**Background**

An operator of small assembly and inspection cells handles rings, caps and turned parts with collaborative arms. It runs and repairs the cells itself. The cells are moved often and have no compressed air. It needs a three-jaw electric centric gripper that centres round parts from outside or inside, and that its own fitters can repair with hand tools.

**Goals**

- Carry a 1 kg part, accelerated at up to 10 m/s² in any direction, on dry metal (friction 0.15).
- Settable grip up to 80 N at each jaw, with 20.5 mm of travel per jaw between its end positions.
- Free full stroke within 0.6 s.
- Grip position repeatable within 0.05 mm.
- Bear 150 N of static push along the axis, and 1.5 N m from the finger at each jaw's finger face.
- About a million grips a year, in two shifts.

**Constraints**

- Within a 130 mm circle, cable excluded, and 140 mm high. Mass at most 1.8 kg, because the arms are small.
- Arm interface: ISO 9409-1-50-4-M6 (four M6 on a 50 mm circle, 31.5 mm centring, 6 mm pin). The gripper must come off without disturbing the arm's bolts.
- The operator's fingers have two M3 screws 10 mm apart with a 3 mm pin midway, in a row across the travel.
- Supply 24 V DC, 20 W, 2 A peak. Control by RS-485 or by two inputs and two outputs, with a visible status lamp.
- Indoor use with dust and occasional splashes: IP54.
- 300 grippers a year, at a manufacturing cost of at most €900 each.
- The maker has a general machine shop with CNC machining, sheet-metal work, welding, printing and assembly. Regular suppliers provide castings, mouldings, gears, heat treatment, coatings and electronics.

The designer's answer:

**What the grip has to do**

Three jaws at 80 N hold 3 × 80 × 0.15 = 36 N by friction. A 1 kg part lifted at 10 m/s² needs 1 × (9.8 + 10) = 20 N, so the full grip carries it with some reserve. The finger moment is the harder case. At 80 N, the permitted 1.5 N m is reached with a finger 1500 / 80 = 18.75 mm long. Longer fingers need a lower grip.

**One motor for three jaws**

The jaws must stay centred, so one motor drives all three through a common element. I compare two.

A scroll disc that moves a jaw 20.5 mm in 300° at a mean radius of 35 mm has a lead angle of about 6.4°. With friction of 0.12 its efficiency is about 48%. It would just hold a part without power. But I want to set the grip by motor current, and then half of the effort would be uncertain friction.

A central pinion with three racks loses little, and its tooth forces cancel on the shaft. I take the pinion, though by itself it loses the grip when the power goes.

Stacking the racks at three levels would be simple, but gives three different racks. The pinion has 24 teeth of module 0.8. That number divides by three, so three identical racks mesh in one plane. One part made 900 times a year serves the cost aim.

**Torque from motor to jaw**

The pitch radius is 9.6 mm, so the pinion needs 3 × 80 × 0.0096 = 2.3 N m. A flat 42 mm brushless motor gives 0.07 N m. At 80% efficiency the ratio must be at least 2.3 / (0.07 × 0.8) = 41. A bought 50:1 two-stage planetary gearbox gives 2.8 N m rated and 4.0 N m at the motor's peak, and is itself rated for 5 N m.

At 260°/s the jaws move at 44 mm/s and the motor turns at 2,170 rpm, of its 2,700. If one jaw alone meets the part, 240 / cos 20° = 255 N pulls across the output shaft. The gearbox's bearings allow 300 N, but the racks pull 28 mm out on a 30 mm shaft, and such ratings usually hold at mid-shaft. Even with the current held to an 80 N grip, the bearing loads must still be worked out there. If they are too high, the shaft needs a third bearing in the cover.

Motor and gearbox lie on the gripper's axis. Side by side they would be shorter, but need a belt and two pulleys to save height that the brief doesn't ask for.

**Guides that leave the force alone**

The racks lie directly under the jaws, 8.75 mm below the finger faces. Grip and finger moment together make 80 × 0.00875 + 1.5 = 2.2 N m. On a plain slide 29 mm long that means two reactions of 76 N. At 0.15 they would take 23 N of the 80 N. Ball guides avoid that loss.

I use 9 mm miniature rails with short carriages, 28.9 mm long. The next longer carriage is 39.9 mm. Starting 4.5 mm from the axis and moving 20.5 mm, it would end at 64.9 mm, which leaves no wall inside the 65 mm radius. The short one ends at 54 mm.

The teeth add three moments: 80 × 0.0096 = 0.8 N m of yaw; 29 N of separating force at 39.5 mm, another 1.15 N m with the jaw open; and about 0.4 N m of roll. Added without regard to sign, the total is 4.5 N m against the carriage's 7.35 N m. The carriage stands still under this load, so the static rating governs.

**Racks, jaws and stops**

Each rack is one piece of 42CrMo4 with the saddle that sits on the carriage. A lug under it lies against the carriage's side, so the guide alone sets the mesh. The same lug meets the ends of a notch in the guide plate, which limits travel to 20.5 mm. The teeth are induction hardened. The pinion is case-hardened 16MnCr5, keyed to the shaft.

The jaws are separate pieces of 420 stainless steel, each held by one M3 screw and located by two dowels. A damaged finger seat is replaced without touching the mesh.

**Housing for 300 a year**

Dies for body and cover, at an assumed €50,000, would add about €170 to each of the first year's grippers, and seats, bores and threads would still be machined. So flange, cap, body, cover and guide plate are cut from 6061-T6 stock, and the first three are anodised. In aluminium these five weigh an estimated 0.8 kg. In steel they would weigh 2.3 kg, more than the whole allowance.

The guide plate is the backbone. The gearbox hangs under it on a 25 mm pilot, the rails lie on it, and its posts carry the cover.

**Mounting without losing the arm's bolts**

The arm's bolts sit 25 mm from the axis, where the motor's corners reach 27 mm. Bolting straight through is impossible, so a separate flange stays on the arm. The gripper slides between its two ears, and two off-centre dowels in its base enter the flange one way only. Four M4 screws enter from the sides.

**Electronics and cable**

A 55 mm board lies below the motor. A magnet on the motor's rear shaft faces an encoder chip on the board, and the lamp shines through a light pipe low at the front. A thermal pad takes heat from the board to the cap.

One eight-core cable enters through an M12 gland at the rear. Its cores and the three motor leads pass notches in the board's rim to latching sockets on the lower side. No wire moves, and none enters the head.

**Assembly and repair**

Drive, guides, pinion, racks and jaws are built up on the open guide plate. Each rack is lowered into mesh with its lug against the open stop, which times it. The head then drops into the body and takes six screws from below. Cover, board, plugs, cap and flange follow.

For repair, four side screws free the gripper from the arm. Four cap screws then open the board, and six cover screws open the guides and racks. Hex keys and a size 8 hexalobular driver are enough for these. Gearbox, motor and guides are catalogue units.

**Check against the brief**

- Payload: met by calculation for a part whose centre lies between the fingertips, 36 N of friction against 20 N. Sideways, 20 N adds 13 N to one jaw, so with an 18.75 mm finger the grip is set to 65 N, which still holds 29 N.
- Grip: met, 2.8 N m available for 2.3 N m. Calibration is to be tested.
- Travel: met between the stops, 20.5 mm. The working travel is slightly less, because the controller brakes before either end.
- Free stroke: met by calculation, 20.5 / 44 = 0.47 s, and with ramps 0.49 of the permitted 0.6 s. A taught grip takes longer, because its last 2 mm run at 10 mm/s. Without a taught size the whole way runs at that speed, and a grip at the end of the stroke takes about 2 s.
- Repeatability and a million grips a year: to be tested.
- Finger moment: met, 4.5 of 7.35 N m.
- Axial push: met. Even 150 N on one jaw adds only 1.8 N m to its carriage, which makes 6.3 of 7.35 N m together with full grip and finger moment.
- Size: met as drawn, 114 mm circle and 124.5 mm height with the centring spigot. That leaves 16 mm of the circle and 15.5 mm of height for closed slots and a brake, which the model still lacks and whose fit is to be checked.
- Mass: met as drawn, 1.5 kg nominal. The estimated piece weights add up to 1.56 kg. Whether brake and closed slots stay within the other 0.24 kg is to be checked.
- Arm and finger interfaces, and removal from the arm: met. The flange has four holes for M6 screws on a 50 mm circle, a 31.5 mm spigot and a 6 mm pin hole, and stays bolted on. Each jaw has two M3 threads 10 mm apart with a 3 mm pin hole midway.
- Supply: 24 V met. Gripping at 10 mm/s takes 240 × 0.01 = 2.4 W of mechanical power. Total draw against 20 W and 2 A is to be tested.
- Control and lamp: both are provided for on the board; to be tested.
- IP54: missed for the whole gripper. O-rings and gland close the motor's room, still to be tested, but with the jaws shut 21 mm of each slot is open. Chips must be kept out. Before release each slot must be closed around its moving jaw, and the grip that this takes must be tested.
- Cost: not yet shown to be within €900. Parts and assembly, with brake and closed slots, must be costed before release. Identical racks, bought drive and guides, and no dies serve it.

Three weak spots remain. There is no brake, so an emergency stop that cuts the 24 V releases the part. Before release the motor needs a spring-applied brake with a hand release. It must close on every gripped part, because after a power cut it could close too late, and the grip that it keeps is to be tested. A fixed part lying off centre loads one jaw with the whole force; with the longest finger I limit such grips to an estimated 65 N per jaw from outside and 45 N from inside. Whether that is enough must still be asked of the operator; if not, stronger guides are needed. A hard part met at full speed gives an estimated blow of 200 N per jaw. The controller therefore grips at 10 mm/s all the way unless the part's size is taught, but a part of another size than the taught one can still take the blow. With the longest finger that puts up to 4.5 × 200 / 80 = 11 N m on a carriage that bears 7.35. The approach to taught parts must therefore be slowed until the blow stays within that rating, and full speed kept for free strokes.

design.py (build123d, millimetres) builds the pieces and their assembly, and ends with product, the parts list, where each made piece names the folder of its shop programs. Its other words: bodies: what moves as one, the first standing still; joins: how the copies of a body hold; joints: a tree, each at 0 in the pose drawn; stops: copies that meet at the end of a range; couples: gears, screws, belts and cables; cables: drawn only; order: each copy with the way it comes from, and how far; show: about six seconds of the product at work; stands: false if it is held, hung or bolted down; mounted: what a wall, door or bench holds; carries: the load of its use; yearly: how many are made in a year; spec: the ratings, loads, sizes and flows of such a product; drives: what moves each axis; tools: tool points with their payload; unit: two parts of one bought reducer or screw. Part 1 of 2:

FILE: design.py
"""Three-jaw electric centric gripper: a brushless servo motor, a planetary gearbox, one pinion and three racks on ball guides."""
import math
from functools import cache

from build123d import *


# Each lobe has its own frame: u (x) points outward along the jaw's travel, v (y) across it.
LOBES = (90, 210, 330)
STROKE = 20.5
JAW_OPEN = 49
LEAD = 0.3  # lead-in of bores, spigots and pin holes
POINT = math.tan(math.radians(20))  # height of a carbide drill's point for each mm of radius
PITCH = {2.5: 0.45, 3: 0.5, 4: 0.7, 12: 1.5}
CLEAR = {2.5: 2.9, 3: 3.4, 4: 4.5, 6: 6.6}
SINK = {2.5: 5.7, 3: 6.8, 6: 14.5}
TIGHT, SLIP = -0.02, 0.02  # reamed holes in which a dowel is pressed, and in which it slides
FACE_CORD, FACE_GROOVE_W, FACE_GROOVE_DEPTH = 1, 1.5, 0.8  # O-rings between flat faces

# Flange; its robot side is ISO 9409-1-50-4-M6
BODY_R = 36
SPIGOT_D, SPIGOT_H, SPIGOT_PLAY = 31.5, 3, 0.02
BOLT_CIRCLE, BOLT, INDEX_PIN = 50, 6, 6
FLANGE_T, FLANGE_EDGE = 5, 0.4
EAR_X, EAR_W, EAR_H = 30.5, 36, 18
EAR_PLAY = 0.05
EAR_SCREW_Y, EAR_SCREW_DROP = 8, 5
EAR_SEAT_X, EAR_SEAT_D = 33.7, 8

# Cap
CAP_T, CAP_EDGE = 2, 0.25
CAP_SPIGOT_D, CAP_SPIGOT_H = 56.7, 2.8
CAP_RECESS_D, CAP_FLOOR = 50, 3
RING_BORE, RING_CORD = 55, 1
GROOVE_D, GROOVE_W, GROOVE_UP = 55.2, 1.3, 1.4
CAP_SCREW_R, CAP_SCREW_ANGLES = 32.3, (55, 125, 235, 305)
# Two dowels stand out of the body, through the cap and into the flange: they centre the gripper, and both fit one way only
FOOT_DOWEL_ANGLES, FOOT_DOWEL_L, FOOT_DOWEL_HOLE, CAP_DOWEL_HOLE_D = (75, 285), 10, 5, 3.2

# Body
BODY_H = 77.5
FLARE_R, FLARE_FROM, FLARE_BLEND = 40, 40, 2
FLAT_BLEND = 3
HEAD_R, HEAD_FLAT, HEAD_CORNER = 57, 42, 8
RECESS_U, RECESS_V, RECESS_D, RECESS_FLOOR = 42.3, 12, 6.2, 6.5
BOARD_BORE_D, BOARD_BORE_H = 56.8, 8
WINDOW_D, WINDOW_W, WINDOW_CORNER, WINDOW_TOP = 56.4, 43, 6.5, 20  # the walls beside it keep the ear threads blind
MOTOR_BORE_D, PLATE_RING_BORE = 66.2, 70
EAR_THREAD, CAP_THREAD = 6, 7  # tapped depths
LENS_Z, LENS_D, LENS_HEAD, LENS_STEM, LENS_PLAY = 5, 3.5, 2, 3, 0.1
GLAND_Z, GLAND_SEAT_Y, GLAND_SEAT_D, GLAND_THREAD = 12, 34.8, 17, 12
GLAND_H, GLAND_NUT_D, GLAND_AF, GLAND_TAIL = 17, 15, 14, 6
CABLE_D, CABLE_END = 6.6, 67.5
DOWEL, DOWEL_L, DOWEL_U, DOWEL_LOBES, DOWEL_HOLE = 3, 8, 48, LOBES[1:], 4.5

# Cover
COVER_H, COVER_WALL, COVER_ROOF, SEAM = 34.5, 2.5, 2, 0.1
SCOOP_TIP, SCOOP_ANGLE, SCOOP_R, SCOOP_DEPTH = 27.8, 19.5, 20, 11
SCOOP_BLEND, TOP_BLEND = 3, 1
SLOT_FROM, SLOT_TO, SLOT_W, SLOT_R = 23.6, 53.6, 15.6, 1
LABEL_W, LABEL_H, LABEL_R, LABEL_Z, LABEL_DEPTH = 40, 17.5, 2.5, 10.3, 0.3
TOP_SCREW_U, TOP_SCREW_V, TOP_SCREW_L, TOP_SINK = 32.7, 16.7, 20, 5.5  # countersinks to ISO 15065
CHANNEL_W, CHANNEL_CORNER = 28.6, 5.5
WAY_FROM, WAY_TO, WAY_V = -28, 32, 10  # a way for each rack
BAY_FROM, BAY_W, BAY_H, BAY_WALL, BAY_CORNER = 44, 30, 22, 1.2, 4.2

# Ball guides MGN9C, the longest of which three can close in under the cover
# They bear 7.35 N m. The racks lie right under the jaws, 8.75 below the pads, so 80 N and the rated 1.5 N m make 2.2 N m.
# A fixed part that lies off centre puts 240 N on one jaw: 2.1 N m at the pad and 6.6 at the end of the longest finger.
# The teeth add yaw and roll, so with that finger such a part is gripped with 65 N at most from outside, and 45 N from inside.
RAIL_V = -2.5  # off the jaw's centre line, so that the three carriages come closer at the middle
RAIL_W, RAIL_H, RAIL_L, RAIL_FROM, RAIL_PITCH = 9, 6.5, 50, 4.5, 20
RAIL_HOLE, RAIL_SEAT_D, RAIL_SEAT_DEPTH = 3.5, 6, 3.5
CARRIAGE_W, CARRIAGE_L, CARRIAGE_STEEL, CARRIAGE_H, CARRIAGE_LIFT, END_CAP_STEP = 20, 28.9, 18.9, 10, 2, 0.3
CARRIAGE_U, CARRIAGE_HOLES, CARRIAGE_THREAD = 39.5, (10, 15), 3
RACE_R, RACE_Z = 0.8, 4.6

# Pinion and racks; the teeth divide by three, so that the racks are alike
MODULE, TEETH, PRESSURE, BACKLASH = 0.8, 24, 20, 0.04  # the backlash is taken off both pinion and rack
PITCH_R = MODULE * TEETH / 2
TOOTH_PITCH = math.pi * MODULE
RACK_TEETH, RACK_T, RACK_BAR, RACK_LIFT = 11, 6, 5, 0.25  # each bar passes RACK_LIFT over the next rack's saddle; at 80 N it gives 0.06
RACK_FACE, RACK_ROOT = PITCH_R - MODULE, PITCH_R + 1.25 * MODULE
RACK_BACK = RACK_FACE + RACK_T
RACK_TIP = -TOOTH_PITCH
RACK_LAST = RACK_TIP + RACK_TEETH * TOOTH_PITCH
CROSSING = 0.4  # the least room between a jaw or rack and the next rack
TAIL_SLANT, TAIL_LAND = math.tan(math.radians(60)), 0.8
TAIL_FROM = RACK_TIP + 2 * (RACK_FACE * TAIL_SLANT - CROSSING)  # the racks' faces make a triangle, and each is shorter than its side
PINION_FACE, PINION_SEAT_D, PINION_SEAT_DEPTH, PINION_FLOAT, PINION_EDGE = 9, 10, 0.8, 0.1, 0.5
SHAFT_D, KEY_W, KEY_L, KEY_SUNK, KEYWAY_TO = 8, 2, 8, 1.2, 5  # parallel key to DIN 6885
CLIP_BORE, CLIP_D, CLIP_T, CLIP_GAP, CLIP_PLAY = 7, 14, 0.9, 5.9, 0.05  # DIN 6799
END_SCREW, END_SCREW_L, END_THREAD, END_FLANGE_D, END_FLANGE_T = 4, 8, 9, 9.4, 0.8  # ISO 7380-2

# Saddle: the part of a rack that lies on its carriage and carries its jaw
SADDLE_FROM, SADDLE_T, SADDLE_SIDE, SADDLE_NOSE, SADDLE_CORNER = 30.7, 5, 13.8, 5.5, 1.5
WING_FROM, WING_TAPER = 26.5, 3  # the wing reaches inward under the bar
SADDLE_HOLE, SADDLE_SEAT_D, SADDLE_SEAT_DEPTH = 3.2, 6, 2.7
LUG_FROM, LUG_TO, LUG_H, LUG_CORNER = 34.5, 47.5, 3.5, 2.2  # its flank lies on the carriage's datum side, its ends meet the stops

# Guide plate
GUIDE_T, GUIDE_H, GUIDE_PLAY = 11.5, 20, 0.1  # the plate, and the posts that carry the cover
RAIL_GROOVE_W, RAIL_GROOVE_DEPTH, RAIL_WELL_D = 9.5, 1, 18
POST_FROM, POST_TO, POST_V, POST_W = 10.5, 51.5, 8, 12
BOSS_L, BOSS_W = 14, 7.4
STOP_FROM, STOP_TO, STOP_V, STOP_DEPTH, STOP_R = LUG_FROM - STROKE, LUG_TO, 14.2, 4, 2.1  # the lug's notch in the long post: its ends are the stops
SHAFT_WAY_D, GEARBOX_RING_BORE, GEARBOX_SEAT_D, GEARBOX_SEAT_DEPTH = 9, 38, 6, 3.3
GUIDE_THREAD, RAIL_THREAD = 7, 5.8

# Jaw
PAD_L, PAD_W, PAD_H, PAD_EDGE = 8, 15, 5, 0.5
FINGER_SCREW_V, FINGER_PIN = 5, 3  # finger face: two M3 threads and a 3 H7 pin hole
JAW_FROM, JAW_W, JAW_T, SHIELD_T = 26.5, 17, 6.5, 1
JAW_TO = JAW_OPEN + PAD_L / 2
JAW_SCREW_U, JAW_SEAT_D, JAW_SEAT_DEPTH = 42.5, 6, 4.5
HEEL_PIN, HEEL_PIN_HOLE, JAW_PIN_PROUD = (38.5, -5.3), 4, 3.5

# Gearbox, motor and encoder
GEARBOX_D, GEARBOX_L, ADAPTER_T, RATIO = 42, 39, 8, 50
NOSE_D, NOSE_H, NOSE_ROOM, NOSE_BORE = 25, 4, 4.5, 12  # the gearbox's pilot, which holds its front bearing
GEARBOX_CIRCLE, GEARBOX_SCREW_ANGLES, GEARBOX_PIN_ANGLE, GEARBOX_THREAD = 32, (45, 165, 285), 105, 9.5
PILOT_D, PILOT_H, PILOT_ROOM = 22, 2, 2.5  # the motor's pilot
SHAFT_L = 30
CARRIER_D, CARRIER_H, GEARBOX_FRONT = 32, 9, 14
SUN_D, SUN_H = 8, 15.5
MOTOR_W, MOTOR_CORNER_D, MOTOR_L, TIE_PITCH, TIE_SEAT_D, TIE_SEAT_DEPTH = 42, 54, 21, 31, 6, 3.2
ROTOR_D, ROTOR_H, MOTOR_SHAFT_D, MOTOR_NOSE, MOTOR_TAIL, MOTOR_FLAT = 22, 13, 4, 12, 6.7, 0.5
RUN = 0.05
HUB_D, HUB_H, MAGNET_D, MAGNET_H, GLUE = 8, 8, 6, 2.5, 0.03

# Controller board
BOARD_D, BOARD_T, BOARD_HOLE = 55, 1.6, 2.7
STANDOFF_R, STANDOFF_ANGLES, STANDOFF_H, STANDOFF_AF, STANDOFF_STUD, STANDOFF_THREAD = 17, (30, 150, 270), 12, 4.5, 4, 6
DRIVER_AT, THERMAL_PAD = (11.5, 0.5), (10, 8, 4)
CABLE_SOCKET, MOTOR_SOCKET = (-16.5, -4, 90), (11, -11, 270)  # x, y and turn; side entry, on the side toward the cap
SOCKET_PITCH, SOCKET_BACK, SOCKET_MOUTH, SOCKET_H, SOCKET_WALL, PLUG_L, PLUG_OUT = 1.5, 2.8, 3.4, 2, 0.3, 6.5, 1.5
CABLE_NOTCH, MOTOR_NOTCH, NOTCH_R = (0, 21, 13), (-10, -19, 6), 1  # x, y of the floor and width; the leads pass the board's rim in them
CORES, PHASES, CORE_D, CORE_BEND = 8, 3, 1.1, 4

# Heights in the product
Z_CAP = SPIGOT_H + FLANGE_T
Z_BODY = Z_CAP + CAP_T
Z_HEAD = Z_BODY + BODY_H
Z_EAR_SCREW = Z_CAP + EAR_H - EAR_SCREW_DROP
Z_RAIL = Z_HEAD + GUIDE_T - RAIL_GROOVE_DEPTH
Z_RACK = Z_RAIL + CARRIAGE_H
Z_JAW = Z_RACK + SADDLE_T
PINION_SEAT = SHAFT_L - PINION_FLOAT + PINION_SEAT_DEPTH - PINION_FACE  # the clip's upper face, above the gearbox
Z_PINION = Z_HEAD + PINION_SEAT
Z_GEARBOX = Z_HEAD - GEARBOX_L
Z_MOTOR = Z_GEARBOX - MOTOR_L
Z_MAGNET = Z_MOTOR - MOTOR_TAIL - MAGNET_H
Z_BOARD = Z_MOTOR - STANDOFF_H - BOARD_T
RACK_UNDER = SADDLE_T + RACK_LIFT
RACK_H = RACK_UNDER + RACK_BAR
LUG_V = RAIL_V + CARRIAGE_W / 2
FLAT_X = EAR_X - EAR_PLAY
FLAT_H = EAR_H - CAP_T + EAR_PLAY
LOW = (Align.CENTER, Align.CENTER, Align.MIN)
HIGH = (Align.CENTER, Align.CENTER, Align.MAX)


def turned(u, v, angle):
    """A point of a lobe's frame in the product's."""
    c, s = math.cos(math.radians(angle)), math.sin(math.radians(angle))
    return (u * c - v * s, u * s + v * c)


def on_circle(radius, angles):
    return [turned(radius, 0, a) for a in angles]


def in_lobes(u, *vs):
    return [turned(u, v, a) for a in LOBES for v in vs]


def crossing(behind, v):
    """The u, open, from which the line v stays clear of the next jaw's rack when both are closed; behind: how far from the axis, across that rack."""
    return STROKE + (behind + v * math.sin(math.radians(30))) / math.cos(math.radians(30))


def square(dx, dy, x=0, y=0):
    return [(x + i * dx / 2, y + j * dy / 2) for i, j in ((1, 1), (-1, 1), (-1, -1), (1, -1))]


DIAGONALS = (45, 135, 225, 315)
BOLTS = on_circle(BOLT_CIRCLE / 2, DIAGONALS)
INDEX_AT = (0, BOLT_CIRCLE / 2)
CAP_SCREWS = on_circle(CAP_SCREW_R, CAP_SCREW_ANGLES)
FOOT_DOWELS = on_circle(CAP_SCREW_R, FOOT_DOWEL_ANGLES)
BODY_SCREWS = in_lobes(RECESS_U, -RECESS_V, RECESS_V)
TOP_SCREWS = in_lobes(TOP_SCREW_U, -TOP_SCREW_V, TOP_SCREW_V)
DOWELS = on_circle(DOWEL_U, DOWEL_LOBES)
GEARBOX_SCREWS = on_circle(GEARBOX_CIRCLE / 2, GEARBOX_SCREW_ANGLES)
GEARBOX_PINS = on_circle(GEARBOX_CIRCLE / 2, [GEARBOX_PIN_ANGLE])
TIE_SCREWS = square(TIE_PITCH, TIE_PITCH)
STANDOFFS = on_circle(STANDOFF_R, STANDOFF_ANGLES)
RAIL_HOLES_U = [RAIL_FROM + RAIL_L / 2 + k * RAIL_PITCH for k in (-0.5, 0.5)]
RAIL_SCREWS = [turned(u, RAIL_V, a) for a in LOBES for u in RAIL_HOLES_U]
CARRIAGE_SCREWS = square(*CARRIAGE_HOLES, CARRIAGE_U, RAIL_V)
JAW_SCREWS = [(JAW_SCREW_U, 0)]
JAW_PINS = [(JAW_OPEN, 0), HEEL_PIN]
FINGER_SCREWS = [(JAW_OPEN, -FINGER_SCREW_V), (JAW_OPEN, FINGER_SCREW_V)]


# ---------------------------------------------------------------- round shapes and holes

def lathe(*points):
    """A solid of revolution about z from its (radius, z) corners."""
    with BuildPart() as solid:
        with BuildSketch(Plane.XZ):
            Polygon(*points, align=None)
        revolve(axis=Axis.Z)
    return solid.part


def tap_drill(size):
    return round(size - PITCH[size], 2)


def drill_depth(size, thread):
    """The full diameter goes two pitches past the thread."""
    return thread + 2 * PITCH[size]


def tapped(size, thread):
    """A blind tapped hole, down from z = 0."""
    r, deep = tap_drill(size) / 2, drill_depth(size, thread)
    return lathe((0, 0), (size / 2, 0), (size / 2, -thread), (r, -thread), (r, -deep), (0, -deep - r * POINT))


def pilot_drill(d):
    return round(d - 0.2, 1)


def reamed(d, depth, blind=True):
    """A pin hole with its lead-in; a blind one is drilled 1 deeper than it is reamed."""
    r = pilot_drill(d) / 2
    end = [(r, -depth), (r, -depth - 1), (0, -depth - 1 - r * POINT)] if blind else [(0, -depth)]
    return lathe((0, 0), (d / 2 + LEAD, 0), (d / 2, -LEAD), (d / 2, -depth), *end)


def sunk(d, head, depth):
    """A hole with a 90 degree countersink."""
    return lathe((0, 0), (head / 2, 0), (d / 2, (d - head) / 2), (d / 2, -depth), (0, -depth))


def stepped(d, seat, seat_depth, depth):
    """A hole with a counterbore."""
    return lathe((0, 0), (seat / 2, 0), (seat / 2, -seat_depth), (d / 2, -seat_depth), (d / 2, -depth), (0, -depth))


def plain(d, depth):
    return lathe((0, 0), (d / 2, 0), (d / 2, -depth), (0, -depth))


def face_groove(bore):
    """The groove of an O-ring between flat faces, down from z = 0."""
    r = bore / 2 + FACE_CORD
    return lathe((r - FACE_GROOVE_W, 0), (r, 0), (r, -FACE_GROOVE_DEPTH), (r - FACE_GROOVE_W, -FACE_GROOVE_DEPTH))


def from_above(points, z):
    return [Location((x, y, z)) for x, y in points]


def from_below(points, z):
    return [Location((x, y, z), (180, 0, 0)) for x, y in points]


def facing(x, y, z, way):
    """A place whose z points along way."""
    return Plane((x, y, z), z_dir=way).location


def at_ears(x, z):
    return [facing(side * x, y, z, (side, 0, 0)) for side in (1, -1) for y in (-EAR_SCREW_Y, EAR_SCREW_Y)]


# ---------------------------------------------------------------- outlines

def head_outline(inset=0.0):
    """A circle with three flats between the lobes."""
    with BuildSketch() as outline:
        Circle(HEAD_R - inset)
        RegularPolygon(HEAD_FLAT - inset, 3, major_radius=False, rotation=LOBES[0], mode=Mode.INTERSECT)
        fillet([v for v in outline.vertices() if any(abs(turned(v.X, v.Y, 180 - a)[0] - HEAD_FLAT + inset) < 1e-4 for a in LOBES)], HEAD_CORNER - inset)
    return outline.sketch


def flatted_circle(radius, width, corner):
    with BuildSketch() as outline:
        Circle(radius)
        Rectangle(width, 3 * radius, mode=Mode.INTERSECT)
        fillet([v for v in outline.vertices() if abs(abs(v.X) - width / 2) < 1e-4], corner)
    return outline.sketch


def foot_outline():
    """The section of body and cap between the ears."""
    return flatted_circle(BODY_R, 2 * FLAT_X, FLAT_BLEND)


def window_outline():
    return flatted_circle(WINDOW_D / 2, WINDOW_W, WINDOW_CORNER)


def scoop_outline():
    """The shallow vee that is taken out between the two front lobes."""
    reach = HEAD_R + 15
    edge = SCOOP_TIP + reach * math.tan(math.radians(SCOOP_ANGLE))
    with BuildSketch() as outline:
        Polygon((0, -SCOOP_TIP), (-reach, -edge), (-reach, -reach), (reach, -reach), (reach, -edge), align=None)
        fillet(outline.vertices().sort_by(Axis.Y)[-1], SCOOP_R)
    return outline.sketch


def channel_outline():
    """The three channels in the cover in which the jaws run, each with a way for its rack's bar."""
    with BuildSketch() as outline:
        with PolarLocations(HEAD_R / 2, 3, LOBES[0]):
            Rectangle(HEAD_R, CHANNEL_W)
        Circle(HEAD_R - COVER_WALL, mode=Mode.INTERSECT)
        fillet([v for v in outline.vertices() if math.hypot(v.X, v.Y) > HEAD_FLAT and any(abs(abs(turned(v.X, v.Y, -a)[1]) - CHANNEL_W / 2) < 1e-4 for a in LOBES)], CHANNEL_CORNER)
        with PolarLocations(0, 3, LOBES[0]), Locations(((WAY_FROM + WAY_TO) / 2, WAY_V)):
            SlotOverall(WAY_TO - WAY_FROM, 2 * CHANNEL_CORNER)
    return outline.sketch


def bay_outline():
    """The room in a lobe's tip for the end of the open carriage."""
    with BuildSketch() as outline:
        with Locations((BAY_FROM, 0)):
            Rectangle(HEAD_R, BAY_W, align=(Align.MIN, Align.CENTER))
        Circle(HEAD_R - BAY_WALL, mode=Mode.INTERSECT)
        fillet([v for v in outline.vertices() if abs(v.Y) > 1], BAY_CORNER)
    return outline.sketch


def posts_outline():
    """A long post on one side of each guide and a short one on the other."""
    with BuildSketch() as outline:
        with PolarLocations(0, 3, LOBES[0]):
            with Locations((POST_FROM, POST_V)):
                Rectangle(POST_TO - POST_FROM, POST_W, align=Align.MIN)
            with Locations((TOP_SCREW_U, -TOP_SCREW_V)):
                SlotOverall(BOSS_L, BOSS_W)
        add(head_outline(COVER_WALL + GUIDE_PLAY), mode=Mode.INTERSECT)
    return outline.sketch


def stop_outline():
    """The lug's notch, open toward the carriage."""
    with BuildSketch() as outline:
        with Locations((STOP_FROM, 0)):
            Rectangle(STOP_TO - STOP_FROM, STOP_V, align=Align.MIN)
        fillet(outline.vertices(), STOP_R)
    return outline.sketch


def saddle_outline():
    """Its inner end is hollowed to pass the pinion; its wing reaches under the bar, and is narrower than the bar to pass the next carriage's corner."""
    room = PITCH_R + MODULE + CROSSING
    with BuildSketch() as outline:
        Polygon((SADDLE_FROM + SADDLE_CORNER, -SADDLE_SIDE), (JAW_TO - SADDLE_NOSE, -SADDLE_SIDE), (JAW_TO, SADDLE_NOSE - SADDLE_SIDE), (JAW_TO, SADDLE_SIDE - SADDLE_NOSE),
                (LUG_TO, SADDLE_SIDE), (WING_FROM, SADDLE_SIDE), (WING_FROM, 0), (SADDLE_FROM, 0), (SADDLE_FROM, SADDLE_CORNER - SADDLE_SIDE), align=None)
        with Locations((STROKE, 0)):
            Circle(room, mode=Mode.SUBTRACT)
    return outline.sketch


def bar_outline():
    """A rack's bar before its teeth are cut; its tail is slanted along the way that the next rack's tip takes past it."""
    end = TAIL_FROM + (SADDLE_SIDE - TAIL_LAND - RACK_FACE) * TAIL_SLANT
    with BuildSketch() as outline:
        Polygon((RACK_TIP, RACK_FACE), (TAIL_FROM, RACK_FACE), (end, SADDLE_SIDE - TAIL_LAND), (end, SADDLE_SIDE), (WING_FROM + WING_TAPER, SADDLE_SIDE),
                (WING_FROM, RACK_BACK), (RACK_TIP, RACK_BACK), align=None)
    return outline.sketch


def lug_outline():
    with BuildSketch() as outline:
        with Locations((LUG_FROM, LUG_V)):
            Rectangle(LUG_TO - LUG_FROM, SADDLE_SIDE - LUG_V, align=Align.MIN)
        chamfer(outline.vertices().group_by(Axis.Y)[-1], LUG_CORNER)
    return outline.sketch


def heel_outline():
    """What a jaw stands on; it is slanted to pass the next rack's back."""
    side, behind = JAW_W / 2, RACK_BACK + CROSSING
    with BuildSketch() as outline:
        Polygon((crossing(behind, -side), -side), (JAW_TO, -side), (JAW_TO, side), (crossing(behind, side), side), align=None)
    return outline.sketch


def pad_outline():
    with BuildSketch() as outline:
        with Locations((JAW_OPEN, 0)):
            Rectangle(PAD_L, PAD_W)
        chamfer(outline.vertices(), PAD_EDGE)
    return outline.sketch


def pinion_outline():
    """Involute teeth, one of them centred on each rack's side."""
    alpha = math.radians(PRESSURE)
    base, root, tip = PITCH_R * math.cos(alpha), PITCH_R - 1.25 * MODULE, PITCH_R + MODULE

    def half_angle(r):
        a = math.acos(min(base / r, 1))
        return math.degrees((TOOTH_PITCH / 2 - BACKLASH) / (2 * PITCH_R) + math.tan(alpha) - alpha - math.tan(a) + a)

    radii = [base + (tip - base) * k * k / 16 for k in range(5)]
    with BuildSketch() as outline:
        with BuildLine():
            for k in range(TEETH):
                mid, step = 360 * k / TEETH, 360 / TEETH
                up, down = ([turned(r, 0, mid + side * half_angle(r)) for r in radii] for side in (-1, 1))
                start, end = (turned(root, 0, mid + side * half_angle(base)) for side in (-1, 1))
                Line(start, up[0])
                Spline(*up)
                RadiusArc(up[-1], down[-1], -tip)
                Spline(*down[::-1])
                Line(down[0], end)
                RadiusArc(end, turned(root, 0, mid + step - half_angle(base)), -root)
        make_face()
    return outline.sketch


def motor_outline():
    with BuildSketch() as outline:
        Rectangle(MOTOR_W, MOTOR_W)
        Circle(MOTOR_CORNER_D / 2, mode=Mode.INTERSECT)
    return outline.sketch


def board_outline():
    with BuildSketch() as outline:
        Circle(BOARD_D / 2)
        for x, y, width in (CABLE_NOTCH, MOTOR_NOTCH):
            with Locations((x, y + math.copysign(BOARD_D / 2, y))):
                RectangleRounded(width, BOARD_D, NOTCH_R, mode=Mode.SUBTRACT)
    return outline.sketch


def flare_radius(z):
    return BODY_R + FLARE_R - math.sqrt(FLARE_R ** 2 - (z - FLARE_FROM) ** 2)


def creases(part, low, high):
    """The edges between two heights at which faces meet at an angle."""
    faces = [(face, face.edges()) for face in part.faces()]

    def sharp(edge):
        normals = [face.normal_at(edge @ 0.5) for face, edges in faces if any(edge.is_same(e) for e in edges)]
        return len(normals) == 2 and normals[0].dot(normals[1]) < 0.9999

    return [edge for edge in part.edges() if low < (edge @ 0.5).Z < high and sharp(edge)]


# ---------------------------------------------------------------- made pieces

def make_flange():
    """Origin: the middle of the face that bears on the robot."""
    top = FLANGE_T + EAR_H
    spigot = (SPIGOT_D - SPIGOT_PLAY) / 2
    with BuildPart() as flange:
        add(lathe((0, -SPIGOT_H), (spigot - 2 * LEAD, -SPIGOT_H), (spigot, 2 * LEAD - SPIGOT_H), (spigot, 0), (BODY_R - FLANGE_EDGE, 0), (BODY_R, FLANGE_EDGE),
                  (BODY_R, top), (0, top)))
        with BuildSketch(Plane.XY.offset(FLANGE_T)):
            Rectangle(3 * BODY_R, 3 * BODY_R)
            with Locations((EAR_X + BODY_R / 2, 0), (-EAR_X - BODY_R / 2, 0)):
                Rectangle(BODY_R, EAR_W, mode=Mode.SUBTRACT)
        extrude(amount=EAR_H, mode=Mode.SUBTRACT)
        with Locations(*from_above(BOLTS, FLANGE_T)):
            add(sunk(CLEAR[BOLT], SINK[BOLT], FLANGE_T), mode=Mode.SUBTRACT)
        with Locations(*from_below([INDEX_AT], 0)):
            add(sunk(INDEX_PIN, INDEX_PIN + 4 * LEAD, FLANGE_T), mode=Mode.SUBTRACT)  # reamed, led in from the robot's side
        with Locations(*from_above(FOOT_DOWELS, FLANGE_T)):
            add(reamed(DOWEL + SLIP, FLANGE_T, blind=False), mode=Mode.SUBTRACT)
        with Locations(*at_ears(BODY_R, top - EAR_SCREW_DROP)):
            add(stepped(CLEAR[4], EAR_SEAT_D, BODY_R - EAR_SEAT_X, BODY_R - EAR_X), mode=Mode.SUBTRACT)
    return flange.part


def make_cap():
    """Origin: the middle of the underside."""
    r, root, top = CAP_SPIGOT_D / 2, GROOVE_D / 2, CAP_T + CAP_SPIGOT_H
    low, high = CAP_T + GROOVE_UP - GROOVE_W / 2, CAP_T + GROOVE_UP + GROOVE_W / 2
    with BuildPart() as cap:
        extrude(foot_outline(), amount=CAP_T)
        chamfer(cap.edges().group_by(Axis.Z)[0], CAP_EDGE)  # the seam to the flange
        add(lathe((0, CAP_T), (r, CAP_T), (r, low), (root, low), (root, high), (r, high), (r, top - LEAD), (r - LEAD, top),
                  (CAP_RECESS_D / 2, top), (CAP_RECESS_D / 2, CAP_FLOOR), (0, CAP_FLOOR)))  # spigot with its O-ring groove
        with Locations(*from_below(CAP_SCREWS, 0)):
            add(sunk(CLEAR[2.5], SINK[2.5], CAP_T), mode=Mode.SUBTRACT)
        with Locations(*from_above(FOOT_DOWELS, CAP_T)):
            add(plain(CAP_DOWEL_HOLE_D, CAP_T), mode=Mode.SUBTRACT)
    return cap.part


def make_body():
    """Origin: the middle of the lower face."""
    rim = (flare_radius(BODY_H), BODY_H)
    low, high = BOARD_BORE_D / 2, MOTOR_BORE_D / 2
    with BuildPart() as body:
        with BuildSketch(Plane.XZ):
            with BuildLine():
                Polyline(rim, (0, BODY_H), (0, 0), (BODY_R, 0), (BODY_R, FLARE_FROM))
                RadiusArc((BODY_R, FLARE_FROM), rim, FLARE_R)
            make_face()
        revolve(axis=Axis.Z)
        extrude(head_outline(), amount=BODY_H, mode=Mode.INTERSECT)
        fillet(creases(body.part, FLARE_FROM + 1, BODY_H - 0.1), FLARE_BLEND)
        with BuildSketch():  # flats for the ears
            Circle(BODY_R + 1)
            add(foot_outline(), mode=Mode.SUBTRACT)
        extrude(amount=FLAT_H, mode=Mode.SUBTRACT)
        add(lathe((0, 0), (low + LEAD, 0), (low, LEAD), (low, BOARD_BORE_H), (0, BOARD_BORE_H)), mode=Mode.SUBTRACT)
        extrude(window_outline(), amount=WINDOW_TOP, mode=Mode.SUBTRACT)
        add(lathe((0, WINDOW_TOP), (high, WINDOW_TOP), (high, BODY_H - 2 * LEAD), (high + 2 * LEAD, BODY_H), (0, BODY_H)), mode=Mode.SUBTRACT)
        with Locations(*from_below(BODY_SCREWS, FLARE_FROM)):
            add(stepped(CLEAR[3], RECESS_D, BODY_H - RECESS_FLOOR - FLARE_FROM, BODY_H - FLARE_FROM), mode=Mode.SUBTRACT)
        with Locations(*from_above(DOWELS, BODY_H)):
            add(reamed(DOWEL + SLIP, DOWEL_HOLE), mode=Mode.SUBTRACT)
        with Locations((0, 0, BODY_H)):
            add(face_groove(PLATE_RING_BORE), mode=Mode.SUBTRACT)
        with Locations(*from_below(FOOT_DOWELS, 0)):
            add(reamed(DOWEL + TIGHT, FOOT_DOWEL_HOLE), mode=Mode.SUBTRACT)
        with Locations(*from_below(CAP_SCREWS, 0)):
            add(tapped(2.5, CAP_THREAD), mode=Mode.SUBTRACT)
        with Locations(*at_ears(FLAT_X, Z_EAR_SCREW - Z_BODY)):
            add(tapped(4, EAR_THREAD), mode=Mode.SUBTRACT)
        with Locations(facing(0, -BODY_R, LENS_Z, (0, -1, 0))):
            add(stepped(LENS_STEM + LENS_PLAY, LENS_D + LENS_PLAY, LENS_HEAD, BODY_R - low + 1), mode=Mode.SUBTRACT)
        with Locations(facing(0, BODY_R, GLAND_Z, (0, 1, 0))):
            add(stepped(GLAND_THREAD, GLAND_SEAT_D, BODY_R - GLAND_SEAT_Y, BODY_R - low + 1), mode=Mode.SUBTRACT)  # M12 x 1.5
    return body.part


def make_cover():
    """Origin: on the axis, in the plane of the body's upper face."""
    shelf = COVER_H - SCOOP_DEPTH
    with BuildPart() as scoop:
        extrude(Plane.XY.offset(shelf) * scoop_outline(), amount=2 * SCOOP_DEPTH)
        fillet([e for e in scoop.edges().group_by(Axis.Z)[0] if e.center().Y > -HEAD_FLAT], SCOOP_BLEND)
    with BuildPart() as cover:
        extrude(Plane.XY.offset(SEAM) * head_outline(), amount=COVER_H - SEAM)
        with PolarLocations(0, 3):
            add(scoop.part, mode=Mode.SUBTRACT)
        fillet(creases(cover.part, shelf - 1, COVER_H - 0.1), SCOOP_BLEND)
        fillet(cover.edges().group_by(Axis.Z)[-1], TOP_BLEND)
        extrude(head_outline(COVER_WALL), amount=GUIDE_H, mode=Mode.SUBTRACT)  # sits over the guide plate
        chamfer(cover.faces().sort_by(Axis.Z)[0].inner_wires()[0].edges(), LEAD)
        extrude(channel_outline(), amount=COVER_H - COVER_ROOF, mode=Mode.SUBTRACT)
        with BuildSketch():
            with PolarLocations(0, 3, LOBES[0]):
                add(bay_outline())
        extrude(amount=BAY_H, mode=Mode.SUBTRACT)
        with BuildSketch(Plane.XY.offset(COVER_H)):
            with PolarLocations((SLOT_FROM + SLOT_TO) / 2, 3, LOBES[0]):
                RectangleRounded(SLOT_TO - SLOT_FROM, SLOT_W, SLOT_R)
        extrude(amount=-COVER_ROOF, mode=Mode.SUBTRACT)
        with Locations(*from_above(TOP_SCREWS, COVER_H)):
            add(sunk(CLEAR[2.5], TOP_SINK, COVER_H - GUIDE_H), mode=Mode.SUBTRACT)
        with BuildSketch(Plane.XZ.offset(HEAD_FLAT)):
            with Locations((0, LABEL_Z)):
                RectangleRounded(LABEL_W, LABEL_H, LABEL_R)
        extrude(amount=-LABEL_DEPTH, mode=Mode.SUBTRACT)
    return cover.part


def make_guide_plate():
    """The gearbox hangs under it, the rails lie on it, and its six posts carry the cover. Origin: the middle of the underside."""
    nose, way = NOSE_D / 2, SHAFT_WAY_D / 2
    with BuildPart() as plate:
        extrude(head_outline(COVER_WALL + GUIDE_PLAY), amount=GUIDE_T)
        extrude(Plane.XY.offset(GUIDE_T) * posts_outline(), amount=GUIDE_H - GUIDE_T)
        with BuildSketch(Plane.XY.offset(GUIDE_H)):
            with PolarLocations(0, 3, LOBES[0]):
                add(stop_outline())
        extrude(amount=-STOP_DEPTH, mode=Mode.SUBTRACT)
        with BuildSketch(Plane.XY.offset(GUIDE_T)):  # each rail lies against the flank toward its rack; the grooves meet in a round well
            Circle(RAIL_WELL_D / 2)
            with PolarLocations(0, 3, LOBES[0]):
                with Locations((0, RAIL_V + RAIL_W / 2)):
                    Rectangle(HEAD_R, RAIL_GROOVE_W, align=(Align.MIN, Align.MAX))
        extrude(amount=-RAIL_GROOVE_DEPTH, mode=Mode.SUBTRACT)
        add(lathe((0, 0), (nose + LEAD, 0), (nose, LEAD), (nose, NOSE_ROOM), (way, NOSE_ROOM), (way, GUIDE_T), (0, GUIDE_T)), mode=Mode.SUBTRACT)
        with Locations(*from_below([(0, 0)], 0)):
            add(face_groove(GEARBOX_RING_BORE), mode=Mode.SUBTRACT)
        with Locations(*from_above(GEARBOX_SCREWS, GUIDE_T)):
            add(stepped(CLEAR[3], GEARBOX_SEAT_D, GEARBOX_SEAT_DEPTH, GUIDE_T), mode=Mode.SUBTRACT)
        with Locations(*from_above(RAIL_SCREWS, GUIDE_T - RAIL_GROOVE_DEPTH)):
            add(tapped(3, RAIL_THREAD), mode=Mode.SUBTRACT)
        with Locations(*from_above(TOP_SCREWS, GUIDE_H)):
            add(tapped(2.5, GUIDE_THREAD), mode=Mode.SUBTRACT)
        with Locations(*from_below(BODY_SCREWS, 0)):
            add(tapped(3, GUIDE_THREAD), mode=Mode.SUBTRACT)
        with Locations(*from_below(DOWELS + GEARBOX_PINS, 0)):
            add(reamed(DOWEL + TIGHT, DOWEL_HOLE), mode=Mode.SUBTRACT)
    return plate.part


def make_jaw():
    """In its lobe's frame, open, the underside at z = 0. Its shield lies under the slot and passes over pinion and racks."""
    top = JAW_T + PAD_H
    with BuildPart() as jaw:
        extrude(heel_outline(), amount=JAW_T)
        with BuildSketch(Plane.XY.offset(JAW_T)):
            with Locations(((JAW_FROM + JAW_TO) / 2, 0)):
                Rectangle(JAW_TO - JAW_FROM, JAW_W)
        extrude(amount=-SHIELD_T)
        extrude(Plane.XY.offset(JAW_T) * pad_outline(), amount=PAD_H)
        with BuildSketch(Plane.YZ.offset(JAW_FROM)):  # the pad's short upper edges are chamfered
            with Locations((-PAD_W / 2, top), (PAD_W / 2, top)):
                RegularPolygon(PAD_EDGE, 4)
        extrude(amount=JAW_TO - JAW_FROM, mode=Mode.SUBTRACT)
        with Locations(*from_above(JAW_SCREWS, top)):  # the counterbore runs up the pad's inner face
            add(stepped(CLEAR[3], JAW_SEAT_D, PAD_H + JAW_SEAT_DEPTH, top), mode=Mode.SUBTRACT)
        with Locations(*from_above(FINGER_SCREWS, top)):
            add(plain(3, top), mode=Mode.SUBTRACT)
        with Locations((JAW_OPEN, 0, top), *from_below([(JAW_OPEN, 0)], 0)):  # one hole takes the finger's pin and the rack's
            add(reamed(FINGER_PIN, top, blind=False), mode=Mode.SUBTRACT)
        with Locations(*from_below([HEEL_PIN], 0)):
            add(reamed(DOWEL + SLIP, HEEL_PIN_HOLE), mode=Mode.SUBTRACT)
    return jaw.part


def make_rack():
    """Toothed bar, saddle and lug in one, so that the guide alone sets the mesh. In its lobe's frame, open, the seat on the carriage at z = 0."""
    slope = math.tan(math.radians(PRESSURE))
    gap = TOOTH_PITCH / 4 + BACKLASH / 2
    wide, narrow = gap + MODULE * slope, gap - 1.25 * MODULE * slope
    with BuildPart() as rack:
        extrude(saddle_outline(), amount=SADDLE_T)
        with BuildSketch(Plane.XY.offset(SADDLE_T)):
            add(bar_outline())
            add(saddle_outline(), mode=Mode.INTERSECT)
        extrude(amount=RACK_LIFT)
        with BuildSketch(Plane.XY.offset(RACK_UNDER)):
            add(bar_outline())
            with Locations(*[(RACK_TIP + k * TOOTH_PITCH, 0) for k in range(RACK_TEETH + 1)]):
                Polygon((-wide, RACK_FACE), (-narrow, RACK_ROOT), (narrow, RACK_ROOT), (wide, RACK_FACE), align=None, mode=Mode.SUBTRACT)
        extrude(amount=RACK_BAR, dir=(0, 0, 1))
        extrude(lug_outline(), amount=-LUG_H)
        with Locations(*from_above(CARRIAGE_SCREWS, SADDLE_T)):
            add(stepped(SADDLE_HOLE, SADDLE_SEAT_D, SADDLE_SEAT_DEPTH, SADDLE_T), mode=Mode.SUBTRACT)
        with Locations(*from_above(JAW_SCREWS, SADDLE_T)):
            add(plain(3, SADDLE_T), mode=Mode.SUBTRACT)
        with Locations(*from_above(JAW_PINS, SADDLE_T)):
            add(reamed(DOWEL + TIGHT, SADDLE_T, blind=False), mode=Mode.SUBTRACT)
    return rack.part


def make_pinion():
    """Origin: the middle of the face that bears on the clip."""
    bore, tip, seat, floor = SHAFT_D / 2, PITCH_R + MODULE, PINION_SEAT_D / 2, PINION_FACE - PINION_SEAT_DEPTH
    with BuildPart() as pinion:
        extrude(pinion_outline(), amount=PINION_FACE)
        add(lathe((tip - PINION_EDGE, PINION_FACE), (tip + PINION_EDGE, PINION_FACE - 2 * PINION_EDGE), (tip + PINION_EDGE, PINION_FACE)), mode=Mode.SUBTRACT)  # the racks slide into mesh
        add(lathe((0, 0), (bore + LEAD, 0), (bore, LEAD), (bore, floor), (seat, floor), (seat, PINION_FACE), (0, PINION_FACE)), mode=Mode.SUBTRACT)
        Box(KEYWAY_TO, KEY_W, PINION_FACE, align=(Align.MIN, Align.CENTER, Align.MIN), mode=Mode.SUBTRACT)
    return pinion.part


def make_magnet_hub():
    """Origin: the middle of the face toward the encoder chip."""
    r, pocket, bore = HUB_D / 2, (MAGNET_D + GLUE) / 2, (MOTOR_SHAFT_D + GLUE) / 2
    with BuildPart() as hub:
        add(lathe((pocket + LEAD, 0), (r, 0), (r, HUB_H), (bore + LEAD, HUB_H), (bore, HUB_H - LEAD), (bore, MAGNET_H), (pocket, MAGNET_H), (pocket, LEAD)))
    return hub.part


def make_board():
    """The bare controller board."""
    with BuildPart() as board:
        with BuildSketch():
            add(board_outline())
            with Locations(*STANDOFFS):
                Circle(BOARD_HOLE / 2, mode=Mode.SUBTRACT)
        extrude(amount=BOARD_T)
    return board.part


# ---------------------------------------------------------------- bought units

def rail_section(play=0.0):
    with BuildSketch() as section:
        with Locations((RAIL_V, 0)):
            Rectangle(RAIL_W + 2 * play, RAIL_H + play, align=(Align.CENTER, Align.MIN))
        with Locations((RAIL_V - RAIL_W / 2, RACE_Z), (RAIL_V + RAIL_W / 2, RACE_Z)):
            Circle(RACE_R - play, mode=Mode.SUBTRACT)
    return section.sketch


def make_rail():
    with BuildPart() as rail:
        extrude(Plane.YZ.offset(RAIL_FROM) * rail_section(), amount=RAIL_L)
        with Locations(*from_above([(u, RAIL_V) for u in RAIL_HOLES_U], RAIL_H)):
            add(stepped(RAIL_HOLE, RAIL_SEAT_D, RAIL_SEAT_DEPTH, RAIL_H), mode=Mode.SUBTRACT)
    return rail.part


def make_carriage():
    """A steel block between two end caps."""
    with BuildPart() as carriage:
        with Locations((CARRIAGE_U, RAIL_V, CARRIAGE_LIFT)):
            Box(CARRIAGE_STEEL, CARRIAGE_W, CARRIAGE_H - CARRIAGE_LIFT, align=LOW)
            Box(CARRIAGE_L, CARRIAGE_W - END_CAP_STEP, CARRIAGE_H - CARRIAGE_LIFT - END_CAP_STEP, align=LOW)
        extrude(Plane.YZ * rail_section(RUN / 2), amount=HEAD_R, mode=Mode.SUBTRACT)
        with Locations(*from_above(CARRIAGE_SCREWS, CARRIAGE_H)):
            add(tapped(3, CARRIAGE_THREAD), mode=Mode.SUBTRACT)
    return carriage.part


def make_gearbox_housing():
    """Ring gear, bearing nose and motor adapter; the front face is z = 0."""
    back, room, bore = -GEARBOX_L, CARRIER_D / 2 + 1, NOSE_BORE / 2 + RUN / 2
    with BuildPart() as housing:
        extrude(Plane.XY.offset(back) * motor_outline(), amount=ADAPTER_T)
        Cylinder((GEARBOX_D - RUN) / 2, GEARBOX_L, align=HIGH)
        Cylinder((NOSE_D - RUN / 2) / 2, NOSE_H, align=LOW)
        add(lathe((0, NOSE_H), (bore, NOSE_H), (bore, -GEARBOX_FRONT), (room, -GEARBOX_FRONT), (room, back + ADAPTER_T), (SUN_D / 2 + RUN / 2, back + ADAPTER_T),
                  (SUN_D / 2 + RUN / 2, back + PILOT_ROOM), (PILOT_D / 2, back + PILOT_ROOM), (PILOT_D / 2, back), (0, back)), mode=Mode.SUBTRACT)
        with Locations(*from_above(GEARBOX_SCREWS, 0)):
            add(plain(3, GEARBOX_THREAD), mode=Mode.SUBTRACT)
        with Locations(*from_above(GEARBOX_PINS, 0)):
            add(reamed(DOWEL + RUN, DOWEL_HOLE), mode=Mode.SUBTRACT)
        with Locations(*from_below(TIE_SCREWS, back)):
            add(plain(3, ADAPTER_T), mode=Mode.SUBTRACT)
    return housing.part


def make_gearbox_output():
    """Second planet carrier and output shaft, with its clip groove, open keyseat and end thread."""
    shaft, journal, carrier, face = SHAFT_D / 2, NOSE_BORE / 2, CARRIER_D / 2, -GEARBOX_FRONT - RUN
    groove, low = CLIP_BORE / 2, PINION_SEAT - CLIP_T - CLIP_PLAY
    with BuildPart() as output:
        add(lathe((0, SHAFT_L), (shaft - LEAD, SHAFT_L), (shaft, SHAFT_L - LEAD), (shaft, PINION_SEAT), (groove, PINION_SEAT), (groove, low), (shaft, low), (shaft, NOSE_H),
                  (journal, NOSE_H), (journal, face), (carrier, face), (carrier, face - CARRIER_H), (0, face - CARRIER_H)))
        with BuildSketch(Plane.YZ.offset(shaft - KEY_SUNK)):
            with Locations((0, PINION_SEAT + KEY_L)):
                SlotCenterToCenter(2 * KEY_L, KEY_W, rotation=90)
        extrude(amount=KEY_W, mode=Mode.SUBTRACT)
        with Locations((0, 0, SHAFT_L)):
            add(plain(END_SCREW, END_THREAD), mode=Mode.SUBTRACT)
    return output.part


def motor_shaft_section(play=0.0):
    with BuildSketch() as section:
        Circle((MOTOR_SHAFT_D + play) / 2)
        with Locations(((MOTOR_SHAFT_D + play) / 2 - MOTOR_FLAT, 0)):
            Rectangle(MOTOR_SHAFT_D, MOTOR_SHAFT_D, align=(Align.MIN, Align.CENTER), mode=Mode.SUBTRACT)
    return section.sketch


def make_gearbox_input():
    """Sun with a D-bore for the motor shaft; the first stage's planets are one disc with it."""
    sun, low = SUN_D / 2, PILOT_H + 1 - GEARBOX_L
    stage, top = ADAPTER_T - GEARBOX_L + RUN, SUN_H - GEARBOX_L
    with BuildPart() as gear:
        add(lathe((0, low), (sun, low), (sun, stage), (CARRIER_D / 2, stage), (CARRIER_D / 2, top), (0, top)))
        extrude(motor_shaft_section(SLIP / 2), amount=-GEARBOX_L, mode=Mode.SUBTRACT)
    return gear.part


def make_key():
    with BuildPart() as key:
        with Locations((SHAFT_D / 2 - KEY_SUNK, 0)):
            Box(KEY_W, KEY_W, KEY_L, align=(Align.MIN, Align.CENTER, Align.MIN))
    return key.part


def make_motor_stator():
    """Wound stator with both end shields; the rear face is z = 0."""
    gap, low = ROTOR_D / 2 + 0.3, (MOTOR_L - ROTOR_H) / 2 - RUN
    with BuildPart() as stator:
        extrude(motor_outline(), amount=MOTOR_L)
        Cylinder((PILOT_D - RUN / 2) / 2, MOTOR_L + PILOT_H, align=LOW)
        Cylinder((MOTOR_SHAFT_D + RUN) / 2, MOTOR_L + PILOT_H, align=LOW, mode=Mode.SUBTRACT)
        with Locations((0, 0, low)):
            Cylinder(gap, ROTOR_H + 2 * RUN, align=LOW, mode=Mode.SUBTRACT)
        with Locations(*from_below(TIE_SCREWS, 0)):
            add(stepped(CLEAR[3], TIE_SEAT_D, TIE_SEAT_DEPTH, MOTOR_L), mode=Mode.SUBTRACT)
        with Locations(*from_below(STANDOFFS, 0)):
            add(plain(2.5, STANDOFF_STUD + 1), mode=Mode.SUBTRACT)
    return stator.part

def make_motor_rotor():
    with BuildPart() as rotor:
        with Locations((0, 0, -MOTOR_TAIL)):
            Cylinder(MOTOR_SHAFT_D / 2, MOTOR_TAIL + MOTOR_L + PILOT_H, align=LOW)
        extrude(motor_shaft_section(), amount=MOTOR_L + MOTOR_NOSE)
        with Locations((0, 0, MOTOR_L / 2)):
            Cylinder(ROTOR_D / 2, ROTOR_H)
    return rotor.part


def make_standoff():
    """Its shoulder is z = 0, the stud points up."""
    with BuildPart() as standoff:
        with BuildSketch():
            RegularPolygon(STANDOFF_AF / 2, 6, major_radius=False)
        extrude(amount=-STANDOFF_H)
        Cylinder(2.5 / 2, STANDOFF_STUD, align=LOW)
        with Locations(*from_below([(0, 0)], -STANDOFF_H)):
            add(plain(2.5, STANDOFF_THREAD), mode=Mode.SUBTRACT)
    return standoff.part


def make_gland():
    """The seat is z = 0, the thread points to -z."""
    nut, bore, neck = GLAND_NUT_D / 2, CABLE_D / 2, GLAND_THREAD / 2
    with BuildPart() as gland:
        add(lathe((bore, -GLAND_TAIL), (neck, -GLAND_TAIL), (neck, 5), (nut, 5), (nut, GLAND_H - 1), (nut - 1, GLAND_H), (bore, GLAND_H)))
        with BuildSketch():
            RegularPolygon(GLAND_AF / 2, 6, major_radius=False)
            Circle(bore, mode=Mode.SUBTRACT)
        extrude(amount=3)
        with BuildSketch(Plane.XY.offset(5)):
            RegularPolygon(GLAND_NUT_D / 2, 6, major_radius=False)
            Circle(bore, mode=Mode.SUBTRACT)
        extrude(amount=3)
    return gland.part


def make_lens():
    """A light pipe; its shoulder is z = 0."""
    inner = BOARD_BORE_D / 2 - BODY_R + LENS_HEAD
    with BuildPart() as lens:
        add(lathe((0, LENS_HEAD - 0.2), (LENS_D / 2, LENS_HEAD - 0.2), (LENS_D / 2, 0), (LENS_STEM / 2, 0), (LENS_STEM / 2, inner), (0, inner)))
    return lens.part


def make_plug(ways):
    """Keyed by its section; drawn in its socket."""
    with BuildPart() as plug:
        with BuildSketch(Plane.XZ.offset(SOCKET_MOUTH + PLUG_OUT)):
            with Locations((0, SOCKET_WALL)):
                Rectangle((ways + 1) * SOCKET_PITCH, SOCKET_H - 2.5 * SOCKET_WALL, align=(Align.CENTER, Align.MIN))
                Rectangle((ways - 1) * SOCKET_PITCH, SOCKET_H - 2 * SOCKET_WALL, align=(Align.CENTER, Align.MIN))
        extrude(amount=-PLUG_L)
    return plug.part


def make_socket(ways):
    """Stands on z = 0 with its mouth toward -y."""
    with BuildPart() as socket:
        with Locations((0, SOCKET_BACK, 0)):
            Box((ways + 2.5) * SOCKET_PITCH, SOCKET_BACK + SOCKET_MOUTH, SOCKET_H, align=(Align.CENTER, Align.MAX, Align.MIN))
        add(make_plug(ways), mode=Mode.SUBTRACT)
    return socket.part


def make_thermal_pad():
    with BuildPart() as pad:
        Box(*THERMAL_PAD, align=LOW)
    return pad.part


# ---------------------------------------------------------------- standard parts

def shank(size, length):
    return [(size / 2, 0.12 * size - length), (0.38 * size, -length), (0, -length)]


def hex_socket(af, top, depth):
    with BuildPart() as socket:
        with BuildSketch(Plane.XY.offset(top)):
            RegularPolygon(af / 2, 6, major_radius=False)
        extrude(amount=-depth)
    return socket.part


@cache
def make_cap_screw(size, length):
    head, af = {3: (5.5, 2.5)}[size]
    with BuildPart() as screw:
        add(lathe((0, size), (head / 2 - 0.08 * size, size), (head / 2, 0.9 * size), (head / 2, 0), (size / 2, 0), *shank(size, length)))
        add(hex_socket(af, size, 0.55 * size), mode=Mode.SUBTRACT)
    return screw.part


@cache
def make_button_screw(size, length):
    head, high, af = {2.5: (4.7, 1.4, 1.5), 3: (5.7, 1.65, 2), 4: (7.6, 2.2, 2.5)}[size]
    crown, rim = (0.62 * af, high), (head / 2, 0.15 * high)
    with BuildPart() as screw:
        with BuildSketch(Plane.XZ):
            with BuildLine():
                Polyline(rim, (head / 2, 0), (size / 2, 0), *shank(size, length), (0, high), crown)
                RadiusArc(crown, rim, 0.45 * head)
            make_face()
        revolve(axis=Axis.Z)
        add(hex_socket(af, high, 0.6 * high), mode=Mode.SUBTRACT)
    return screw.part


def make_end_screw():
    """A button head with a flange."""
    with BuildPart() as screw:
        add(make_button_screw(END_SCREW, END_SCREW_L))
        Cylinder(END_FLANGE_D / 2, END_FLANGE_T, align=LOW)
    return screw.part


@cache
def make_sunk_screw(size, length):
    head, af = 2.24 * size, {2.5: 1.5}[size]
    with BuildPart() as screw:
        add(lathe((0, 0), (head / 2, 0), (size / 2, (size - head) / 2), *shank(size, length)))
        add(hex_socket(af, 0, 0.44 * size), mode=Mode.SUBTRACT)
    return screw.part


def make_top_screw(length):
    """Countersunk M2.5 with a hexalobular socket, size 8; the head is drawn to its sharp corner."""
    with BuildPart() as screw:
        add(lathe((0, 0), (TOP_SINK / 2, 0), (2.5 / 2, (2.5 - TOP_SINK) / 2), *shank(2.5, length)))
        with BuildSketch():
            Circle(1.2)
            with PolarLocations(1.3, 6):
                Circle(0.44, mode=Mode.SUBTRACT)
        extrude(amount=-0.9, mode=Mode.SUBTRACT)
    return screw.part


@cache
def make_dowel(d, length):
    return lathe((0, 0), (0.4 * d, 0), (d / 2, 0.1 * d), (d / 2, length - 0.1 * d), (0.4 * d, length), (0, length))


def make_clip():
    """Open toward -x."""
    with BuildPart() as clip:
        with BuildSketch():
            Circle(CLIP_D / 2)
            Circle(CLIP_BORE / 2, mode=Mode.SUBTRACT)
            Rectangle(CLIP_D, CLIP_GAP, align=(Align.MAX, Align.CENTER), mode=Mode.SUBTRACT)
        extrude(amount=CLIP_T)
    return clip.part


@cache
def make_o_ring(bore, cord):
    with BuildPart() as ring:
        Torus((bore + cord) / 2, cord / 2)
    return ring.part


def make_magnet():
    with BuildPart() as magnet:
        Cylinder(MAGNET_D / 2, MAGNET_H, align=LOW)
    return magnet.part


# ---------------------------------------------------------------- assembly

def in_each_lobe(z, points=((0, 0),)):
    return [Rot(0, 0, a) * Pos(u, v, z) for a in LOBES for u, v in points]


def under_board(place):
    x, y, turn = place
    return Pos(x, y, Z_BOARD) * Rot(0, 0, turn) * Rot(0, 180, 0)


def below_flush(size):
    """How deep a countersunk head lies in its seat."""
    return (SINK[size] - 2.24 * size) / 2


if __name__ == "__main__":
    rail, carriage, rack, jaw = make_rail(), make_carriage(), make_rack(), make_jaw()
    standoff, top_screw = make_standoff(), make_top_screw(TOP_SCREW_L)
    assembly = Compound(children=[
        Pos(0, 0, SPIGOT_H) * make_flange(),  # Flange-1
        Pos(0, 0, Z_CAP) * make_cap(),  # Cap-1
        Pos(0, 0, Z_BODY) * make_body(),  # Body-1
        Pos(0, 0, Z_HEAD) * make_cover(),  # Cover-1
        Pos(0, 0, Z_HEAD) * make_guide_plate(),  # Guide plate-1
        *[place * rail for place in in_each_lobe(Z_RAIL)],  # Rail
        *[place * carriage for place in in_each_lobe(Z_RAIL)],  # Carriage
        *[place * rack for place in in_each_lobe(Z_RACK)],  # Rack
        *[place * jaw for place in in_each_lobe(Z_JAW)],  # Jaw
        Pos(0, 0, Z_PINION) * make_pinion(),  # Pinion-1
        Pos(0, 0, Z_PINION) * make_key(),  # Key-1
        Pos(0, 0, Z_PINION - CLIP_T) * make_clip(),  # Pinion clip-1
        Pos(0, 0, Z_HEAD + SHAFT_L) * make_end_screw(),  # Pinion screw-1
        Pos(0, 0, Z_HEAD) * make_gearbox_housing(),  # Gearbox housing-1
        Pos(0, 0, Z_HEAD) * make_gearbox_output(),  # Gearbox output-1
        Pos(0, 0, Z_HEAD) * make_gearbox_input(),  # Gearbox input-1
        Pos(0, 0, Z_MOTOR) * make_motor_stator(),  # Motor stator-1
        Pos(0, 0, Z_MOTOR) * make_motor_rotor(),  # Motor rotor-1
        Pos(0, 0, Z_MAGNET) * make_magnet_hub(),  # Magnet hub-1
        Pos(0, 0, Z_MAGNET) * make_magnet(),  # Encoder magnet-1
        *[place * standoff for place in from_above(STANDOFFS, Z_MOTOR)],  # Standoff
        Pos(0, 0, Z_BOARD) * make_board(),  # Controller board-1
        under_board(CABLE_SOCKET) * make_socket(CORES),  # Cable socket-1
        under_board(CABLE_SOCKET) * make_plug(CORES),  # Cable plug-1
        under_board(MOTOR_SOCKET) * make_socket(PHASES),  # Motor socket-1
        under_board(MOTOR_SOCKET) * make_plug(PHASES),  # Motor plug-1
        Pos(*DRIVER_AT, Z_CAP + CAP_FLOOR) * make_thermal_pad(),  # Thermal pad-1
        Pos(0, 0, Z_BODY + GROOVE_UP) * make_o_ring(RING_BORE, RING_CORD),  # Cap O-ring-1
        Pos(0, 0, Z_HEAD - FACE_GROOVE_DEPTH / 2) * make_o_ring(PLATE_RING_BORE, FACE_CORD),  # Plate O-ring-1
        Pos(0, 0, Z_HEAD + FACE_GROOVE_DEPTH / 2) * make_o_ring(GEARBOX_RING_BORE, FACE_CORD),  # Gearbox O-ring-1
        facing(0, LENS_HEAD - BODY_R, Z_BODY + LENS_Z, (0, -1, 0)) * make_lens(),  # Lamp lens-1
        facing(0, GLAND_SEAT_Y, Z_BODY + GLAND_Z, (0, 1, 0)) * make_gland(),  # Cable gland-1
        *[place * make_dowel(DOWEL, DOWEL_L) for place in from_above(DOWELS, Z_HEAD - DOWEL_L / 2)],  # Body dowel
        *[place * make_dowel(DOWEL, DOWEL_L) for place in from_above(GEARBOX_PINS, Z_HEAD - DOWEL_L / 2)],  # Gearbox dowel
        *[place * make_dowel(DOWEL, FOOT_DOWEL_L) for place in from_below(FOOT_DOWELS, Z_BODY + FOOT_DOWEL_HOLE)],  # Flange dowel
        *[place * make_dowel(DOWEL, DOWEL_L) for place in in_each_lobe(Z_JAW + JAW_PIN_PROUD - DOWEL_L, JAW_PINS)],  # Jaw dowel
        *[place * make_cap_screw(3, 8) for place in from_above(RAIL_SCREWS, Z_RAIL + RAIL_H - RAIL_SEAT_DEPTH)],  # Rail screw
        *[place * make_button_screw(3, 5) for place in in_each_lobe(Z_JAW - SADDLE_SEAT_DEPTH, CARRIAGE_SCREWS)],  # Carriage screw
        *[place * make_cap_screw(3, 6) for place in in_each_lobe(Z_JAW + JAW_T - JAW_SEAT_DEPTH, JAW_SCREWS)],  # Jaw screw
        *[place * make_cap_screw(3, 16) for place in from_above(GEARBOX_SCREWS, Z_HEAD + GUIDE_T - GEARBOX_SEAT_DEPTH)],  # Gearbox screw
        *[place * make_cap_screw(3, 25) for place in from_below(TIE_SCREWS, Z_MOTOR + TIE_SEAT_DEPTH)],  # Motor screw
        *[place * make_cap_screw(3, 12) for place in from_below(BODY_SCREWS, Z_HEAD - RECESS_FLOOR)],  # Body screw
        *[place * top_screw for place in from_above(TOP_SCREWS, Z_HEAD + COVER_H)],  # Cover screw
        *[place * make_button_screw(2.5, 6) for place in from_below(STANDOFFS, Z_BOARD)],  # Board screw
        *[place * make_sunk_screw(2.5, 8) for place in from_below(CAP_SCREWS, Z_CAP + below_flush(2.5))],  # Cap screw
        *[place * make_button_screw(4, 8) for place in at_ears(EAR_SEAT_X, Z_EAR_SCREW)],  # Ear screw
    ])


# ---------------------------------------------------------------- product

UP, DOWN = [0, 0, 1], [0, 0, -1]
JAWS = (1, 2, 3)
MM_PER_DEGREE = math.radians(PITCH_R)
PINION_TURN = STROKE / MM_PER_DEGREE
MOTOR_RATED, MOTOR_PEAK, GEARBOX_EFFICIENCY = 0.07, 0.1, 0.8  # N m at 1.4 A and at 2 A
OUTPUT_RATED, OUTPUT_PEAK = (round(t * RATIO * GEARBOX_EFFICIENCY, 1) for t in (MOTOR_RATED, MOTOR_PEAK))
